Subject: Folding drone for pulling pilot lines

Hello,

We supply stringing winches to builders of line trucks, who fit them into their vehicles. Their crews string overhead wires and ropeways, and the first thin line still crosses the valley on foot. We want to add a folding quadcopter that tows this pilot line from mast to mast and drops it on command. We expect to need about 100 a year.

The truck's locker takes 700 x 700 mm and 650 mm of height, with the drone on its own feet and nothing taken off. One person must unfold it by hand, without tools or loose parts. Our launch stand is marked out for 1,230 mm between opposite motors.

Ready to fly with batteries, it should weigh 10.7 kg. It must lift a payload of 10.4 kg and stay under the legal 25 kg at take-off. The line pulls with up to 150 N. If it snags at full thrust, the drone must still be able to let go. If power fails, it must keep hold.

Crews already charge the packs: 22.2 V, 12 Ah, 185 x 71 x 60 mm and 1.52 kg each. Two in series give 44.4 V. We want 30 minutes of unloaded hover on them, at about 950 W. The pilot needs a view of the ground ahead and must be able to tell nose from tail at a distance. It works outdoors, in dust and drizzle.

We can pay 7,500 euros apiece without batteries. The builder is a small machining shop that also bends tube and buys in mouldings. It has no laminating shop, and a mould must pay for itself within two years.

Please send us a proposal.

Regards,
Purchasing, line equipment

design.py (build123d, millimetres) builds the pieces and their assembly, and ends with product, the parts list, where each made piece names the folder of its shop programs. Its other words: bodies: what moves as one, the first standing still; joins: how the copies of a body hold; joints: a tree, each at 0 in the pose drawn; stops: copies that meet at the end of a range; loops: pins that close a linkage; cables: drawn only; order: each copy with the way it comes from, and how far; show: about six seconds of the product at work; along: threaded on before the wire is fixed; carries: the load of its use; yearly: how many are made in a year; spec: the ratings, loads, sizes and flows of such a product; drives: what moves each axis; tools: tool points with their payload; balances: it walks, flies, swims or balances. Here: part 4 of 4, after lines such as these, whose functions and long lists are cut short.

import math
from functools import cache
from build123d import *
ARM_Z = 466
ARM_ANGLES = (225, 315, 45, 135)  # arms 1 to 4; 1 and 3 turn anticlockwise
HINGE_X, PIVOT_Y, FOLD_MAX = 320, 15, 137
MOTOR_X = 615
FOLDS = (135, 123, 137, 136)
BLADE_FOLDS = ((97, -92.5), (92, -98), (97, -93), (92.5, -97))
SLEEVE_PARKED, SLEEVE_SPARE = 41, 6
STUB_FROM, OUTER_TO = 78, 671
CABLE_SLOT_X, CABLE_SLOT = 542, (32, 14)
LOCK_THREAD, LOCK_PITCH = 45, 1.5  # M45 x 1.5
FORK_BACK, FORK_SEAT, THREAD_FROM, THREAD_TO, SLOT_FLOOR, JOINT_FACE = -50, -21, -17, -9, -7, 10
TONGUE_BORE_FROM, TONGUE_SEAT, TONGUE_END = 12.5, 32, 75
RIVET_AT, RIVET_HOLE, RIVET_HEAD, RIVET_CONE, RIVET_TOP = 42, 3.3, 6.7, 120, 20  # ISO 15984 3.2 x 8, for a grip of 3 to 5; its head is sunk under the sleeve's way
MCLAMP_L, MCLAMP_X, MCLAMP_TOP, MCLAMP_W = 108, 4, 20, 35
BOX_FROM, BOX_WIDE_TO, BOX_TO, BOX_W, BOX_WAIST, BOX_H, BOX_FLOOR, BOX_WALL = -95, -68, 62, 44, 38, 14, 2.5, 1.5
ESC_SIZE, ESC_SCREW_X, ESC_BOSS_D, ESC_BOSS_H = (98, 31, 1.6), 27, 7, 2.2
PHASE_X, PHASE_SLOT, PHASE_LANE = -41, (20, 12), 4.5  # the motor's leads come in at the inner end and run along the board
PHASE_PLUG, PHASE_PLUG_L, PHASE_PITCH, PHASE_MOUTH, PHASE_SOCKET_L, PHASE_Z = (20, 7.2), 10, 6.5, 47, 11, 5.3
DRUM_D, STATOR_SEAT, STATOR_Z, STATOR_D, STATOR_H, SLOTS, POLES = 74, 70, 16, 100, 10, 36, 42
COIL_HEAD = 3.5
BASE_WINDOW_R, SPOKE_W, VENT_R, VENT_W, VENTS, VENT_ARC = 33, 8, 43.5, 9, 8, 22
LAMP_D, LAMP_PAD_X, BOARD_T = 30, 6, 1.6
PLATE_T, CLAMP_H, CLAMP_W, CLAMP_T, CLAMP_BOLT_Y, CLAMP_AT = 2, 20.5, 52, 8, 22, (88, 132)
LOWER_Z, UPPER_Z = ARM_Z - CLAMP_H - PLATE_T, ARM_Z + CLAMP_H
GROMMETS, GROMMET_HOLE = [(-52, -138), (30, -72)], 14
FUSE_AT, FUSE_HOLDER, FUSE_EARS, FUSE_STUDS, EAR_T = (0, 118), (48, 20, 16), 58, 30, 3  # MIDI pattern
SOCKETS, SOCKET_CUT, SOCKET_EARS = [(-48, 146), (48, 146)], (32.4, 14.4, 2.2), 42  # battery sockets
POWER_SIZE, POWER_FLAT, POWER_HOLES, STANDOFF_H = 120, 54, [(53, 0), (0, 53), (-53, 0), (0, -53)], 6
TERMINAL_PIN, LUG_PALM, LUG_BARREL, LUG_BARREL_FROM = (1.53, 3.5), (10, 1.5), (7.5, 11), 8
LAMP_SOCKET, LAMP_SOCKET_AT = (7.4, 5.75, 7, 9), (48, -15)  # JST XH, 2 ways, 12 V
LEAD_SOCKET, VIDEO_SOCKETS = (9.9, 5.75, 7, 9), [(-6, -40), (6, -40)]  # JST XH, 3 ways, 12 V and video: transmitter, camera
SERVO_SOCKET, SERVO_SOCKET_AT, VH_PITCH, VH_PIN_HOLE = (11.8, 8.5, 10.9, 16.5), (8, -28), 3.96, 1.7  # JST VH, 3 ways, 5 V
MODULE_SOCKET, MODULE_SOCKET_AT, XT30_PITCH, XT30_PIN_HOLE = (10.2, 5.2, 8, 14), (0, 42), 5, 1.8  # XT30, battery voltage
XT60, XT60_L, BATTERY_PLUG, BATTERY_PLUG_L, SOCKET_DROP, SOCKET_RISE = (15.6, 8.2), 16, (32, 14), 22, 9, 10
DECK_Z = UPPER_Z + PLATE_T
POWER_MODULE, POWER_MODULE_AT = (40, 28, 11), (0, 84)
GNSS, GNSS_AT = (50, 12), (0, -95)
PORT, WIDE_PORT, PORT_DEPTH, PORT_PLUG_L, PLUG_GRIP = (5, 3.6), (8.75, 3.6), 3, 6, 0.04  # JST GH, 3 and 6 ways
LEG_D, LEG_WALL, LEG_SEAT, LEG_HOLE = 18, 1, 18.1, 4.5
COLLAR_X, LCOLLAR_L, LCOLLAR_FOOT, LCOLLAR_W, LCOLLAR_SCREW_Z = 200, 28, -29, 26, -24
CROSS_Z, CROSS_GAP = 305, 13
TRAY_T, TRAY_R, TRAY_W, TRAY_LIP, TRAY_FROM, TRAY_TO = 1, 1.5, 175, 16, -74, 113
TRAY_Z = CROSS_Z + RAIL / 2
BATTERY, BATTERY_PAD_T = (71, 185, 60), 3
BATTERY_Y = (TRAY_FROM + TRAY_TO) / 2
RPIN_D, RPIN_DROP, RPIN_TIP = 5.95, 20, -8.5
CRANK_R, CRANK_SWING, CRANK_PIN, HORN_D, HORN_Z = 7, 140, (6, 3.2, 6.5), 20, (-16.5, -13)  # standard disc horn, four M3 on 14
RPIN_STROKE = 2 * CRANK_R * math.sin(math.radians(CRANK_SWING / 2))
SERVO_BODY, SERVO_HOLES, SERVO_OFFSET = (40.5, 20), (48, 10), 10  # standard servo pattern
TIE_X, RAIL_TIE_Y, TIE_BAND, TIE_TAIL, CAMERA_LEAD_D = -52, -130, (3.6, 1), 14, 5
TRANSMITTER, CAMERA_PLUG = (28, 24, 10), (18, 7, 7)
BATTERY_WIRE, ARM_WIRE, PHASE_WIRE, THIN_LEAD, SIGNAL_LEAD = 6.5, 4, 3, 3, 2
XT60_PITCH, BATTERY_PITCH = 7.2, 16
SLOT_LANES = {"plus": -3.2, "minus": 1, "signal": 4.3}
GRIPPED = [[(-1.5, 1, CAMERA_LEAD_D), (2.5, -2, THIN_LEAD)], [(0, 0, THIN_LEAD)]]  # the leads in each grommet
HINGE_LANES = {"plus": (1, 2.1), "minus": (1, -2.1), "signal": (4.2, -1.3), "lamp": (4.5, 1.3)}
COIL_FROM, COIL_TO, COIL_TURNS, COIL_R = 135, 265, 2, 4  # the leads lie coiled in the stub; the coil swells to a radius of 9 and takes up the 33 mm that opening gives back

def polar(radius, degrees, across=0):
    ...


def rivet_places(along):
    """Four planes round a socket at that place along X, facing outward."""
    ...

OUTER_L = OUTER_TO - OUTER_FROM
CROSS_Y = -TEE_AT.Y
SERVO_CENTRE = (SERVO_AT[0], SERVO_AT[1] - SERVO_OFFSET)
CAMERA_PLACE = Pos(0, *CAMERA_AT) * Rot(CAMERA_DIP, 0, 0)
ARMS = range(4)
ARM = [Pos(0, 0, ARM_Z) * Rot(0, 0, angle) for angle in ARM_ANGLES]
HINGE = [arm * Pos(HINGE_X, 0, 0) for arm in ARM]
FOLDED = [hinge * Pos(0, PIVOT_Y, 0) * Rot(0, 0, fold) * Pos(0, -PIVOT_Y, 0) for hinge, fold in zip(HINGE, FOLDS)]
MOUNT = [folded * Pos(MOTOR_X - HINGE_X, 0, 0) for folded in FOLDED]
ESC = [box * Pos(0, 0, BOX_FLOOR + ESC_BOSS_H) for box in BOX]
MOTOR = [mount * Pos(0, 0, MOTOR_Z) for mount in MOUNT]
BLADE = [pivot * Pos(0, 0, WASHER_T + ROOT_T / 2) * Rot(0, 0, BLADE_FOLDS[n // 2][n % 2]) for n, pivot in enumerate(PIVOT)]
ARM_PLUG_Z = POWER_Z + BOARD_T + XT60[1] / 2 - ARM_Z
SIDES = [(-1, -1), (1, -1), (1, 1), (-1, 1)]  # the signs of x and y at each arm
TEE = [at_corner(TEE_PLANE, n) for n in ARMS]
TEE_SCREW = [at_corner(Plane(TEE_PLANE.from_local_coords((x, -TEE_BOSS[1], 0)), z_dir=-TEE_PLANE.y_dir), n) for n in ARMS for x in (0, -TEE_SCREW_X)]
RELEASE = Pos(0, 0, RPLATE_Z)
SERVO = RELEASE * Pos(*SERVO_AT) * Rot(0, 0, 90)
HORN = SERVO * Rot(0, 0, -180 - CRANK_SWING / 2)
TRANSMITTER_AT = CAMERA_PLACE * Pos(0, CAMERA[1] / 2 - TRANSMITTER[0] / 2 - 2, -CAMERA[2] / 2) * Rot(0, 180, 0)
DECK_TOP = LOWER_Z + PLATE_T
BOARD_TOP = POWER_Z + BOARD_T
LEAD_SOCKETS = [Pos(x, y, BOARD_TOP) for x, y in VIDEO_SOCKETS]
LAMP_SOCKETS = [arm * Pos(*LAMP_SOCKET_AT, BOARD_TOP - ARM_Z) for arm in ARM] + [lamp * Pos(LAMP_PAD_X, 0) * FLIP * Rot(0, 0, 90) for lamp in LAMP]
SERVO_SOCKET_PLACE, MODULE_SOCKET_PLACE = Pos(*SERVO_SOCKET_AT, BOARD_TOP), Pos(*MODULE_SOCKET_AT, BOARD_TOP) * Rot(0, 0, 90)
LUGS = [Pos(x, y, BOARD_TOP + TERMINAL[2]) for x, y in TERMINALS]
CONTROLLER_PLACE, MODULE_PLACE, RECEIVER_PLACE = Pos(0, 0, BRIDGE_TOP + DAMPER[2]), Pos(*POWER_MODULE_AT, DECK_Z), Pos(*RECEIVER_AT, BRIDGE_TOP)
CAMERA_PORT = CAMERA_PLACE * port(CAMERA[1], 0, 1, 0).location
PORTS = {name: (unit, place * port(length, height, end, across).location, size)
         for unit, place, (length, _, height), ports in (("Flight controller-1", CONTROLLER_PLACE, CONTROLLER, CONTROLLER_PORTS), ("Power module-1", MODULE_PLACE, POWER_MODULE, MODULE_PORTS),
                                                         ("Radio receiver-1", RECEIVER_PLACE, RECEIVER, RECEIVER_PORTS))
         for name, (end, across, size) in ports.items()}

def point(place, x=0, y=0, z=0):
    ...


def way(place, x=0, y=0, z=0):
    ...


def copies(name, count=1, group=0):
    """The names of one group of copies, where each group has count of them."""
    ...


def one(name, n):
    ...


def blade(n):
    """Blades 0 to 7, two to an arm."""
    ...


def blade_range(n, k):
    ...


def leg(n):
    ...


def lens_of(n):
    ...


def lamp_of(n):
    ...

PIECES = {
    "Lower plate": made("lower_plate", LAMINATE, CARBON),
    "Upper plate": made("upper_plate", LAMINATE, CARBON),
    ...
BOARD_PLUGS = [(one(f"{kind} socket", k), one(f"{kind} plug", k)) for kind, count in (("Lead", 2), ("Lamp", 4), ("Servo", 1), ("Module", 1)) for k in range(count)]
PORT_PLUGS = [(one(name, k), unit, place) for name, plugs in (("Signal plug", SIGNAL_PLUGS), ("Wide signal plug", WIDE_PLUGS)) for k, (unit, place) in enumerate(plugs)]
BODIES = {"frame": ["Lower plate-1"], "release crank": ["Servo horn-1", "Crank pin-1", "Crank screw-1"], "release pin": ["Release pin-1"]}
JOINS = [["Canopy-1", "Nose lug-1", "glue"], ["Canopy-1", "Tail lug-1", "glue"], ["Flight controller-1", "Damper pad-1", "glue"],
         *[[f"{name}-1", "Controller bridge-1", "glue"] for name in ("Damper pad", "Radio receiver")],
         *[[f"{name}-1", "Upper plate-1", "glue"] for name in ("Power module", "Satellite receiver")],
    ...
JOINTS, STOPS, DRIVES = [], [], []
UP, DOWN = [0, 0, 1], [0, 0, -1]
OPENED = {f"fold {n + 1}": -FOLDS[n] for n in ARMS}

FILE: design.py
for n in ARMS:
    arm_body, sleeve_body, rotor_body = f"arm {n + 1}", f"sleeve {n + 1}", f"rotor {n + 1}"
    BODIES[arm_body] = [*(one(name, n) for name in ("Hinge tongue", "Friction washer", "Stop ring", "Arm tube", "Motor clamp", "Controller housing", "Thermal pad", "Motor controller", "Motor plate", "Phase grommet", "Motor base", "Stator",
                                                    "Arm grommet", "Lens ring", "Preload washer", "Phase plug")),
                        *(c for name, count in (("Tongue rivet", 4), ("Pinch screw", 3), ("Housing screw", 4), ("Controller screw", 2), ("Plate screw", 4), ("Base screw", 4), ("Bearing outer ring", 2),
                                                    ("Housing dowel", 2)) for c in copies(name, count, n)),
                        lens_of(n), lamp_of(n), one("Lamp socket", n + 4), one("Lamp plug", n + 4)]
    BODIES[sleeve_body] = [one("Lock sleeve", n), one("Grip ring", n)]
    BODIES[rotor_body] = [*(one(name, n) for name in ("Motor bell", "Magnet ring", "Balancing putty", "Motor shaft", "Bell spacer", "Shaft retainer", "Retainer screw", "Propeller hub", "Hub cap", "Cap screw")),
                          *(c for name, count in (("Bearing inner ring", 2), ("Hub screw", 4), ("Blade bush", 2), ("Blade washer", 4), ("Drag washer", 2), ("Blade screw", 2)) for c in copies(name, count, n))]
    JOINS += [[one(a, n), one(b, n), how] for a, b, how in (
        ("Hinge fork", "Arm stub", "glue"), ("Hinge tongue", "Arm tube", "glue"), ("Root collar", "Arm stub", "press"), ("Leg collar", "Arm stub", "clamp"),
        ("Motor clamp", "Arm tube", "clamp"), ("Thermal pad", "Controller housing", "glue"), ("Stator", "Motor base", "glue"), ("Magnet ring", "Motor bell", "glue"), ("Motor shaft", "Motor bell", "press"),
        ("Arm socket", "Arm plug", "press"), ("Lens ring", "Arm tube", "press"), ("Phase plug", "Motor controller", "press"), ("Balancing putty", "Motor bell", "glue"))]
    JOINS += [[one("Retainer screw", n), one("Motor shaft", n), "glue"], [one("Cap screw", n), one("Propeller hub", n), "glue"]]  # thread locker on the screws in the rotor's axis
    JOINS += [[one("Arm socket", n), "Power board-1", "solder"], [one("Lens ring", n), lens_of(n), "press"], [lamp_of(n), lens_of(n), "glue"],
              [one("Foam foot", n), leg(n), "press"], [one("Skid coupling", n), leg(n), "glue"], [one("Skid coupling", n), one("Skid", SIDES[n][0] > 0), "glue"],
              [one("Rail saddle", n), one("Rail", SIDES[n][0] > 0), "glue"],
              *[[c, one("Arm stub", n), "clamp"] for c in copies("Arm clamp", 2, n) + copies("Arm clamp", 2, n + 4)],
              *[[c, one(tube, n), "stake"] for name, tube in (("Fork rivet", "Arm stub"), ("Tongue rivet", "Arm tube")) for c in copies(name, 4, n)],
              [one("Bearing outer ring", 2 * n), one("Motor base", n), "press"], [one("Friction washer", n), one("Hinge tongue", n), "glue"],
              [one("Lamp socket", n + 4), lamp_of(n), "solder"], [one("Lamp plug", n + 4), one("Lamp socket", n + 4), "press"],
              *[[c, one(seat, n), "press"] for name, seat in (("Housing dowel", "Controller housing"), ("Blade bush", "Propeller hub")) for c in copies(name, 2, n)],
              *[[c, one("Motor shaft", n), "press"] for c in copies("Bearing inner ring", 2, n)]]
    # An arm stays where it is swung (3.4 N at the motor move it), and its sleeve locks it open; sleeve, tongue and fork are hard anodised.
    # The sleeve's last 8 mm run on the fork's thread, not on a free slide
    JOINTS += [
        {"name": f"fold {n + 1}", "type": "hinge", "on": "frame", "moves": arm_body, "at": point(HINGE[n], y=PIVOT_Y), "axis": UP, "range": [-FOLDS[n], FOLD_MAX - FOLDS[n]],
         "holds_by": [one("Friction washer", n), one("Hinge fork", n)]},
        {"name": f"lock {n + 1}", "type": "turn-slide", "on": arm_body, "moves": sleeve_body, "at": point(FOLDED[n], SLEEVE_PARKED), "axis": way(FOLDED[n], 1),
         "range": [-SLEEVE_PARKED, SLEEVE_SPARE], "after": {f"fold {n + 1}": -FOLDS[n]}, "holds_by": [one("Grip ring", n), one("Hinge tongue", n)]},
        {"name": f"rotor {n + 1}", "type": "hinge", "on": arm_body, "moves": rotor_body, "at": point(MOTOR[n], z=STATOR_Z), "axis": DOWN if n % 2 else UP, "after": OPENED}]
    STOPS += [{"joint": f"fold {n + 1}", "at": end, "between": [one("Hinge tongue", n), one("Hinge fork", n)]} for end in (-FOLDS[n], FOLD_MAX - FOLDS[n])]
    STOPS += [{"joint": f"lock {n + 1}.slide", "at": end, "between": [one("Lock sleeve", n), one(name, n)]} for end, name in ((-SLEEVE_PARKED, "Hinge tongue"), (SLEEVE_SPARE, "Stop ring"))]
    # 0.095 N m/A: 32 A rated and 55 A peak in the windings. Hover at 24.9 kg takes 2.1 N m at 2,600 rpm, 110 N of thrust 3.8 N m at 3,500
    DRIVES += [{"joint": f"rotor {n + 1}", "by": [one("Stator", n), one("Magnet ring", n)], "rated": 3.0, "peak": 5.2, "speed": 21000, "brake": False}]
    for k, side in enumerate("ab"):
        m = 2 * n + k
        BODIES[f"blade {n + 1}{side}"] = [blade(m)]
        JOINTS += [{"name": f"blade {n + 1}{side}", "type": "hinge", "on": rotor_body, "moves": f"blade {n + 1}{side}", "at": point(BLADE[m]), "axis": UP,
                    "range": blade_range(n, k), "after": OPENED, "holds_by": [one("Blade washer", 2 * m + 1), blade(m)]}]  # pressed together by the disc spring

JOINTS += [{"name": "release", "type": "hinge", "on": "frame", "moves": "release crank", "at": point(SERVO, z=HORN_Z[1]), "axis": UP, "range": [0, CRANK_SWING]},
           {"name": "release pin", "type": "slide", "on": "frame", "moves": "release pin", "at": point(RELEASE, z=-RPIN_DROP), "axis": [1, 0, 0], "range": [0, round(RPIN_STROKE, 2)]}]
# All dry, the line's 150 N take 0.8 N m at the crank. A snag at full thrust, 424 N, drags on the pin with 255 N and takes 2.3 N m
DRIVES += [{"joint": "release", "by": ["Release servo-1", "Servo horn-1"], "rated": 1.5, "peak": 3.0, "speed": 160}]


def put(names, side=None, travel=30, **more):
    names = [names] if isinstance(names, str) else names
    return {"put": names, **({"from": side, "travel": travel} if side else {}), **more}


def group(name, *steps):
    return {"group": name, "steps": list(steps)}


def arm_steps(n):
    """Builds one arm aside: motor, outer arm, then the stub with its hinge."""
    out, back = way(FOLDED[n], 1), way(FOLDED[n], -1)
    lower_bearing, upper_bearing = [[one("Bearing outer ring", 2 * n + k), one("Bearing inner ring", 2 * n + k)] for k in (0, 1)]
    return [
        group(f"bell {n + 1}", put(one("Motor bell", n)), put(one("Magnet ring", n), DOWN), put(one("Motor shaft", n), UP, 45), put(one("Bell spacer", n), DOWN, 35),
              put(one("Balancing putty", n), DOWN), put(upper_bearing, DOWN, 35)),
        group(f"motor {n + 1}", put(one("Motor base", n)), put(one("Preload washer", n), UP, 15), put(one("Stator", n), UP), put(f"@bell {n + 1}", UP, 40),
              put(lower_bearing, DOWN, 20), put(one("Shaft retainer", n), DOWN, 15), put(one("Retainer screw", n), DOWN, 20),
              put(one("Motor plate", n), DOWN, 15), put(copies("Base screw", 4, n), DOWN, 20), put(one("Phase grommet", n), DOWN, 10)),
        group(f"lamp {n + 1}", put(lamp_of(n)), put(one("Lamp socket", n + 4), back, 10), put(lens_of(n), out, 15), put(one("Lens ring", n), back, 25), put(one("Lamp plug", n + 4), back, 10)),
        group(f"housing {n + 1}", put(one("Controller housing", n)), put(copies("Housing dowel", 2, n), DOWN, 10)),
        group(f"sleeve with ring {n + 1}", put(one("Lock sleeve", n)), put(one("Grip ring", n), out, 10)),
        group(f"outer arm {n + 1}", put(one("Hinge tongue", n)), put(one("Arm tube", n), out, 55),
              *[put(c, way(FOLDED[n] * plane.location, z=1), 12) for c, plane in zip(copies("Tongue rivet", 4, n), rivet_places(RIVET_AT))],
              put(f"@sleeve with ring {n + 1}", out, OUTER_L + 25), put(one("Stop ring", n), out, OUTER_L),
              put(one("Motor clamp", n), out, MCLAMP_L + 10), put(one("Arm grommet", n), UP, 15), put(f"@housing {n + 1}", UP, 20), put(copies("Housing screw", 4, n), UP, 25),
              put(copies("Pinch screw", 3, n), way(MOUNT[n], y=1), 25), put(one("Thermal pad", n), UP, 20),
              put(one("Motor controller", n), UP, 20), put(copies("Controller screw", 2, n), UP, 20),
              put(one("Phase plug", n), path=[[6.8 * v for v in back], [0, 0, 20]]),  # on its 100 mm of lead, while the motor lies beside the open housing
              put(f"@motor {n + 1}", UP, 20), put(copies("Plate screw", 4, n), UP, 55), put(f"@lamp {n + 1}", out, 25),
              put(one("Friction washer", n), DOWN, 20), put(one("Thrust washer", n), UP, 25), put(one("Hinge spring", n), UP, 25)),
        group(f"whole arm {n + 1}", put(one("Hinge fork", n)), put(one("Lead guide", n), way(ARM[n], -1), 50), put(one("Arm stub", n), way(ARM[n], -1), 40),
              *[put(c, way(HINGE[n] * plane.location, z=1), 12) for c, plane in zip(copies("Fork rivet", 4, n), rivet_places(-RIVET_AT))],
              put(one("Leg collar", n), way(ARM[n], -1), COLLAR_X - STUB_FROM + LCOLLAR_L), put(one("Locating screw", n), way(ARM[n], y=-1), 10),
              put(one("Root collar", n), way(ARM[n], -1), COLLAR_X - STUB_FROM),
              put(f"@outer arm {n + 1}", way(ARM[n], 1, 1), 50), put(one("Hinge pin", n), UP, 35))]


def end_steps(k):
    """Two legs on their crossbar: front (0) or rear (1)."""
    inward, outward = [0, 1 - 2 * k, 0], [0, 2 * k - 1, 0]
    steps = [put(one("Crossbar", k))]
    for n in (2 * k, 2 * k + 1):
        steps += [put(one("Right tee shell", n), way(TEE[n], y=-1), 25), put(f"@leg {n + 1}", way(TEE[n], y=1), 30), put(one("Left tee shell", n), way(TEE[n], y=1), 25),
                  put(copies("Tee screw", 2, n), way(TEE_SCREW[2 * n], z=1), 40), put(copies("Tee nut", 2, n), way(TEE_SCREW[2 * n], z=-1), 15)]
    return [*[group(f"leg {n + 1}", put(leg(n)), put(one("Foam foot", n), along=leg(n)), put(one("Skid coupling", n), inward, 25)) for n in (2 * k, 2 * k + 1)],
            group(f"leg frame {k + 1}", *steps, put(copies("Rail saddle", 2, k), inward, 20), put(copies("Crossbar spacer", 4, k), outward, 25), put(copies("Saddle screw", 4, k), outward, 35))]


def propeller_steps(n):
    """The two blades are a pair, trimmed at the tip to the same moment within 10 g mm."""
    pair = (2 * n, 2 * n + 1)
    return [group(f"hub {n + 1}", put(one("Propeller hub", n)), put(copies("Blade bush", 2, n), DOWN)), put(f"@hub {n + 1}", UP), put(copies("Hub screw", 4, n), UP),
            put([one("Blade washer", 2 * m) for m in pair], UP),
            *[put(blade(m), UP, 40) for m in sorted(pair, reverse=n % 2 == 0)], put([one("Blade washer", 2 * m + 1) for m in pair], UP),
            put(copies("Drag washer", 2, n), UP), put(one("Hub cap", n), UP), put(copies("Blade screw", 2, n) + [one("Cap screw", n)], UP, 35)]


ORDER = [
    put("Lower plate-1"), put(["Left grommet-1", "Right grommet-1"], DOWN, 10), put(copies("Plate post", 4), UP, 10), put(copies("Post screw", 4), DOWN, 15),
    put(copies("Battery socket", 2), UP, 20), put(copies("Socket screw", 4), UP, 20), put(copies("Socket nut", 4), DOWN, 15),
    put(copies("Key screw", 4), UP, 15), put(copies("Key nut", 4), DOWN, 15),
    put(copies("Clamp bolt", 16), DOWN, 55), *[put(copies("Arm clamp", 8, level), UP, 55) for level in (0, 1)],
    group("upper plate", put("Upper plate-1"), put("Fuse holder-1", UP, 10), put(copies("Holder screw", 2), UP, 25), put(copies("Holder nut", 2), DOWN, 15)),
    put("@upper plate", UP, 30), put(copies("Clamp nut", 16), UP, 15),
    *[step for n in ARMS for step in (*arm_steps(n), put(f"@whole arm {n + 1}", way(ARM[n], 1), 90))],  # each slides into slack clamps, and its four nuts are then tightened
    group("power board", put("Power board-1"), put(copies("Arm socket", 4) + [socket for socket, _ in BOARD_PLUGS], UP, 15), put(copies("Board terminal", 2), UP, 15)),
    put(copies("Board standoff", 4), UP, 50), put("@power board", UP, 60), put(copies("Board screw", 4), UP, 55), put(copies("Board nut", 4), DOWN, 15),
    *[put(one("Arm plug", n), path=[[*polar(7, ARM_ANGLES[n]), 0], [0, 0, 50]]) for n in ARMS], put([plug_name for _, plug_name in BOARD_PLUGS], UP, 45),
    put(copies("Cable lug", 2), UP, 35), put(copies("Terminal screw", 2), UP, 35),
    put("Controller bridge-1", UP, 15), put(copies("Bridge screw", 4), UP, 15),
    put(copies("Leg socket", 4), DOWN, 20), put(copies("Hanger screw", 8), DOWN, 75),
    *end_steps(0), *end_steps(1),
    group("clevis", put("Clevis-1"), put("Release bush-1", [-1, 0, 0], 15), put("Release bush-2", [1, 0, 0], 30), put("Release bush-3", [1, 0, 0], 15)),
    group("release", put("Release plate-1"), put("@clevis", DOWN, 15), put(copies("Clevis screw", 2), UP, 20),
          put(["Release servo-1", "Servo horn-1"], DOWN, 30), put(copies("Servo screw", 4), DOWN, 40), put("Release pin-1", [1, 0, 0], 60), put("Crank pin-1", DOWN, 25),
          put("Crank screw-1", DOWN, 25)),
    group("tray", put("Battery tray-1"), put(copies("Battery stop", 2), DOWN, 25), put(copies("Stop screw", 4), UP, 15), put(copies("Stop nut", 4), DOWN, 15), put("Battery pad-1", UP, 25)),
    group("camera", put("Camera-1"), put("Video transmitter-1", way(TRANSMITTER_AT, z=1), 15), put("Camera plug-1", way(CAMERA_PORT, z=1), 10)),
    group("landing gear", put("@leg frame 1"), put(copies("Skid", 2) + copies("Rail", 2), [0, 1, 0], 25), put("@leg frame 2", [0, 1, 0], 25),
          put("@tray", UP, 30), put(copies("Tray bolt", 4) + copies("Rear tray bolt", 2), UP, 35), put(copies("Rail spacer", 6), DOWN, 30), put("@release", DOWN, 40), put(copies("Tray nut", 6), DOWN, 15),
          put("Camera bracket-1", UP, 15), put(copies("Bracket screw", 2), UP, 35), put(copies("Crossbar spacer", 2, 4), DOWN, 30), put(copies("Bracket nut", 2), DOWN, 15), put("@camera", way(CAMERA_PLACE, z=1), 50),
          *[put(one("Camera screw", k), [2 * k - 1, 0, 0], 15) for k in (0, 1)], put(["Cable tie-1", "Rail tie-1"], in_place="tied")),
    put(copies("Side bar", 2), DOWN, 40), *[put(one("Leg screw", 4 * n + 3), [0, -SIDES[n][1], 0], 30) for n in ARMS],
    put(copies("Bar bolt", 2), UP, 30), put(copies("Bar eye", 2), DOWN, 15), put(copies("Bar nut", 2), DOWN, 15),
    put("@landing gear", DOWN, 70), *[put(copies("Leg screw", 4, n)[:3], [0, SIDES[n][1], 0], 30) for n in ARMS],
    *[put(one("Collar screw", n), way(ARM[n], y=1), 25) for n in ARMS],  # collars and tees are slack while the gear goes in, and are tightened as it stands on its feet
    put(["Damper pad-1", "Power module-1", "Radio receiver-1", "Satellite receiver-1"], UP, 20), put("Flight controller-1", UP, 20),
    *[put(name, way(place, z=1), 8) for name, unit, place in PORT_PLUGS],
    group("canopy", put("Canopy-1"), put(["Nose lug-1", "Tail lug-1"], DOWN, 20), put(copies("Canopy insert", 4), DOWN, 15)),
    put("@canopy", UP, 110), put(copies("Canopy screw", 4), DOWN, 15),
    *[step for n in ARMS for step in propeller_steps(n)],
    *[put(one("Battery", k), path=[[0, 0, 18], [0, 220, 0]]) for k in (0, 1)], put(copies("Battery strap", 2), in_place="tied"), put(copies("Battery plug", 2), DOWN, 15),
]


def run(body, d, *corners):
    """The points and directions of a lead that follows the corners, in bends of four diameters' radius where there is room."""
    corners = [Vector(*c) for c in corners]
    marks = [(corners[0], corners[1] - corners[0])]
    for k, (before, corner, after) in enumerate(zip(corners, corners[1:], corners[2:])):
        way_in, way_out = (corner - before).normalized(), (after - corner).normalized()
        half = math.radians(way_in.get_angle(way_out) / 2)
        room = min((corner - marks[-1][0]).length - 0.5, (after - corner).length * (0.97 if k == len(corners) - 3 else 0.6))
        tangent = min(max(4 * d * math.tan(half), d), room)
        middle = corner + (way_out - way_in).normalized() * tangent * math.tan(half / 2)
        marks += [(corner - way_in * tangent, way_in), *[(middle, way_in + way_out)] * (half > 0.4), (corner + way_out * tangent, way_out)]
    marks += [(corners[-1], corners[-1] - corners[-2])]
    return [[body, [round(v, 2) for v in at], [round(v, 3) for v in along.normalized()]] for at, along in marks]


def lead(d, colour, *corners, body="frame"):
    return {"d": d, "finish": f"{colour} rubber", "through": run(body, d, *corners)}


def arm_lead(n, d, colour, lane, inboard, outboard):
    """From the body through its coil in the stub, round the hinge pin and along the arm tube."""
    y, z = HINGE_LANES[lane]
    steps = 4 * COIL_TURNS
    swings = [(0, 0), *[polar(COIL_R, 90 * k) for k in range(1, steps)], (0, 0)]
    coil = [point(ARM[n], COIL_FROM + (COIL_TO - COIL_FROM) * k / steps, y + u, z + v) for k, (u, v) in enumerate(swings)]
    half_way = HINGE[n] * Pos(0, PIVOT_Y, 0) * Rot(0, 0, FOLDS[n] / 2)
    return {"d": d, "finish": f"{colour} rubber", "through": [*run("frame", d, *inboard, *coil, point(HINGE[n], -2, y, z)),
                                                              ["frame", point(half_way, 0, y - PIVOT_Y, z), way(half_way, 1)],
                                                              *run(f"arm {n + 1}", d, point(FOLDED[n], TONGUE_SEAT, y, z), point(FOLDED[n], TONGUE_END, y, z), *outboard)]}


def up_to_controller(n, d, lane):
    slot, top = CABLE_SLOT_X - MOTOR_X, MCLAMP_TOP + BOX_FLOOR + ESC_BOSS_H + BOARD_T + d / 2
    return [point(MOUNT[n], x, SLOT_LANES[lane], z) for x, z in ((slot - 52, 9), (slot - 10, 9), (slot + 5, top), (4 - ESC_SIZE[0] / 2, top))]


def out_of(name, reach):
    """A plug's back, and a point straight out from it."""
    return [point(PORTS[name][1], z=PORT_PLUG_L - PORT_DEPTH + k * reach) for k in (0, 1)]


def up_from(socket, size, reach):
    return [point(socket, z=size[3] + k * reach) for k in (0, 1)]


def lowered(place, z):
    return [place[0], place[1], z]


# Rails
#   44.4 V, 21 A in hover, 60 A at 24.9 kg, 115 A with the motors at their rating, 200 A peak: two 6S packs in series with a 150 A fuse between them,
#     through the 150 A anti-spark plugs (the only switch) and 10 mm2 leads to the power board. The fuse bears the peak for minutes, so it opens only on a fault
#   44.4 V, 50 A peak, to each arm: a 60 A fuse on the power board, an XT60 and a pair of 12 AWG wires
#   12 V, 1 A, fused regulator on the power board: four lamps, camera, video transmitter
#   5 V, 3 A, fused regulator on the power board: the release servo, by its own 10 A plug
#   5 V, 2 A, power module, fused on the power board: flight controller (two contacts a pole), and from it the radio and satellite receivers
# Loads
#   motors 1 to 4: three phase wires and a keyed plug to the 80 A controller under each. The controller's settings give the direction of turn and limit its supply to 50 A;
#     its signal lead (command, ground, telemetry) reports the current to the flight controller, which keeps the sum under 150 A after 30 seconds
#   the motors are sensorless and unbraked; the radio's stop switch makes the flight controller cut all four
#   lamps: a two-core lead each through the arm, plugged at both ends; camera and transmitter: a lead each through the left grommet
#   servo: a lead through the right grommet; the flight controller's command joins it in its plug. Satellite receiver: a fixed six-core lead
CABLES = []
for n in ARMS:
    for lane, colour, side in (("plus", "red", 1), ("minus", "black", -1)):
        CABLES += [arm_lead(n, ARM_WIRE, colour, lane, [point(ARM[n], x, side * XT60_PITCH / 2, ARM_PLUG_Z) for x in (POWER_FLAT + XT60_L, CLAMP_AT[0])], up_to_controller(n, ARM_WIRE, lane))]
    plug_back, clear = out_of(f"motor {n + 1}", 8)
    CABLES += [arm_lead(n, SIGNAL_LEAD, "white", "signal", [plug_back, clear, point(ARM[n], 56, 0, clear[2] - ARM_Z), point(ARM[n], 63, 0, 8), point(ARM[n], 105, 9, 2)], up_to_controller(n, SIGNAL_LEAD, "signal")),
               arm_lead(n, THIN_LEAD, "black", "lamp", [*up_from(LAMP_SOCKETS[n], LAMP_SOCKET, 11), point(ARM[n], 72, -7, 6), point(ARM[n], 110, 4, 8)],
                        [point(MOUNT[n], -140, 0, -LAMP_PAD_X), point(LAMP_SOCKETS[n + 4], z=LAMP_SOCKET[3])])]
    CABLES += [lead(PHASE_WIRE, "black", point(MOTOR[n], *polar(VENT_R, 180 - k * 270 / SLOTS), STATOR_Z - COIL_HEAD), point(ESC[n], -VENT_R, k * PHASE_LANE, PHASE_Z),
                    point(ESC[n], PHASE_MOUTH - PHASE_PLUG_L, k * PHASE_PITCH, PHASE_Z), body=f"arm {n + 1}") for k in (-1, 0, 1)]

SOCKET_TOP, ARCH_Z, PACK_LEAD_Z = DECK_TOP + SOCKET_RISE, UPPER_Z - 11, TRAY_Z + BATTERY[2] - 15
for (x, y), lug, colour in zip(SOCKETS, LUGS, ("red", "black")):
    outer = x + math.copysign(BATTERY_PITCH / 2, x)
    barrel = [point(lug, 0, LUG_BARREL_FROM + LUG_BARREL[1] + reach, LUG_BARREL[0] / 2) for reach in (25, 0)]
    CABLES += [lead(BATTERY_WIRE, colour, (outer, y, SOCKET_TOP), (outer, y, ARCH_Z + 7), *barrel)]
    CABLES += [lead(BATTERY_WIRE, wire, (at, BATTERY_Y + BATTERY[1] / 2, PACK_LEAD_Z), (at, y, PACK_LEAD_Z), (at, y, DECK_TOP - SOCKET_DROP - BATTERY_PLUG_L))
               for wire, at in (("red", x - BATTERY_PITCH / 2), ("black", x + BATTERY_PITCH / 2))]
LINK_X, LINK_Y = SOCKETS[1][0] - BATTERY_PITCH / 2, SOCKETS[1][1]
STUD_Y, STUD_Z = FUSE_AT[1] + FUSE_HOLDER[1] / 2, DECK_Z + FUSE_HOLDER[2] / 2
CABLES += [lead(BATTERY_WIRE, colour, (side * LINK_X, LINK_Y, SOCKET_TOP), (side * LINK_X, LINK_Y, STUD_Z), (side * FUSE_STUDS / 2, STUD_Y, STUD_Z)) for side, colour in ((-1, "black"), (1, "red"))]

MODULE_INLET, SERVO_LEAD_Z = point(MODULE_PLACE, 8, -POWER_MODULE[0] / 2, POWER_MODULE[2] / 2), UPPER_Z - 5
plug_back, clear = out_of("servo", 14)

CABLES += [lead(THIN_LEAD, "red", *up_from(MODULE_SOCKET_PLACE, MODULE_SOCKET, MODULE_INLET[2] - BOARD_TOP - MODULE_SOCKET[3]), MODULE_INLET),
           lead(SIGNAL_LEAD, "white", plug_back, clear, lowered(clear, SERVO_LEAD_Z), *up_from(SERVO_SOCKET_PLACE * Pos(-3, 0), SERVO_SOCKET, SERVO_LEAD_Z - BOARD_TOP - SERVO_SOCKET[3])[::-1]),
           lead(SIGNAL_LEAD, "black", *out_of("supply", 8), *out_of("module out", 8)[::-1]),
           lead(THIN_LEAD, "black", *out_of("radio", 17), *out_of("receiver", 23)[::-1]),
           lead(THIN_LEAD, "black", *out_of("satellite", 12), *[(0, GNSS_AT[1] + GNSS[0] / 2 + k, DECK_Z + 4) for k in (10, 0)])]

(VIDEO_X, VIDEO_Y), (CAMERA_X, CAMERA_Y), (RIGHT_X, RIGHT_Y) = [(x + u, y + v) for (x, y), leads in zip(GROMMETS, GRIPPED) for u, v, d in leads]
SERVO_EXIT, ON_BAR = point(RELEASE, SERVO_CENTRE[0], SERVO_CENTRE[1] - SERVO_BODY[0] / 2, 10), CROSS_Z + LEG_D / 2 + CAMERA_LEAD_D / 2
CABLES += [
    lead(THIN_LEAD, "black", *up_from(SERVO_SOCKET_PLACE * Pos(2, 0), SERVO_SOCKET, SERVO_LEAD_Z - BOARD_TOP - SERVO_SOCKET[3]), (RIGHT_X, RIGHT_Y, ARCH_Z), (RIGHT_X, RIGHT_Y, 425),
         (SERVO_EXIT[0], TRAY_FROM - 8, 395), (SERVO_EXIT[0], TRAY_FROM - 8, SERVO_EXIT[2]), SERVO_EXIT),
    lead(CAMERA_LEAD_D, "black", *up_from(LEAD_SOCKETS[0], LEAD_SOCKET, 20), (-6, VIDEO_Y + 3, ARCH_Z + 5), (VIDEO_X, VIDEO_Y, ARCH_Z + 5), (VIDEO_X, VIDEO_Y, 422), (-112, -140, 402), (-118, -CROSS_Y, ON_BAR),
         (TIE_X + 22, -CROSS_Y, ON_BAR), point(TRANSMITTER_AT, TRANSMITTER[1] / 2 + 21, 0, TRANSMITTER[2] / 2), point(TRANSMITTER_AT, TRANSMITTER[1] / 2, 0, TRANSMITTER[2] / 2)),
    lead(THIN_LEAD, "black", *up_from(LEAD_SOCKETS[1], LEAD_SOCKET, 14), (4, CAMERA_Y - 2, ARCH_Z), (CAMERA_X, CAMERA_Y, ARCH_Z), (CAMERA_X, CAMERA_Y, 425), (-78, -160, 398),
         *[point(CAMERA_PORT, PORT[0] - CAMERA_PLUG[0] - k, 0, CAMERA_PLUG[2] / 2) for k in (45, 0)])]

SPREAD = {f"blade {n + 1}{side}": -BLADE_FOLDS[n][k] for n in ARMS for k, side in enumerate("ab")}
SCREWED_ON = THREAD_TO - THREAD_FROM
product = {
    "name": "Folding line-pulling quadcopter, 1,230 mm",
    "yearly": 100,
    "pieces": PIECES,
    "bodies": BODIES,
    "joins": JOINS,
    "joints": JOINTS,
    "stops": STOPS,
    "loops": [{"between": ["release pin", "release crank"], "type": "slot", "at": point(HORN, CRANK_R, 0, -RPIN_DROP), "axis": UP, "along": [0, 1, 0]}],
    "drives": DRIVES,
    "tools": [{"on": "Release pin-1", "at": point(RELEASE, z=-RPIN_DROP), "payload_kg": 10.4}],
    "carries": [{"on": ["Release pin-1"], "newtons": 150}],
    "balances": True,  # it flies
    "cables": CABLES,
    "order": ORDER,
    "show": [{"move": OPENED, "seconds": 1.5},
             {"move": {f"lock {n + 1}.slide": SCREWED_ON - SLEEVE_PARKED for n in ARMS}, "seconds": 0.3},
             {"move": {**{f"lock {n + 1}.slide": -SLEEVE_PARKED for n in ARMS}, **{f"lock {n + 1}.turn": -360 * SCREWED_ON / LOCK_PITCH for n in ARMS}}, "seconds": 0.6},
             {"move": SPREAD, "seconds": 1},
             {"light": True, "seconds": 0.2},
             {"move": {f"rotor {n + 1}": 1080 for n in ARMS}, "seconds": 1.8, "steady": True},
             {"move": {**{f"rotor {n + 1}": 1800 for n in ARMS}, "release": CRANK_SWING}, "seconds": 1.2, "steady": True}],
    "spec": {"grams": 10700, "size": [None, None, 576], "volts": 44.4, "watts": 950, "run_hours": 0.5,
             "work": [{"drive": "release", "by": "motor", "out": "release pin", "travel": 13, "newtons": 255, "rated": 3000}]},
}
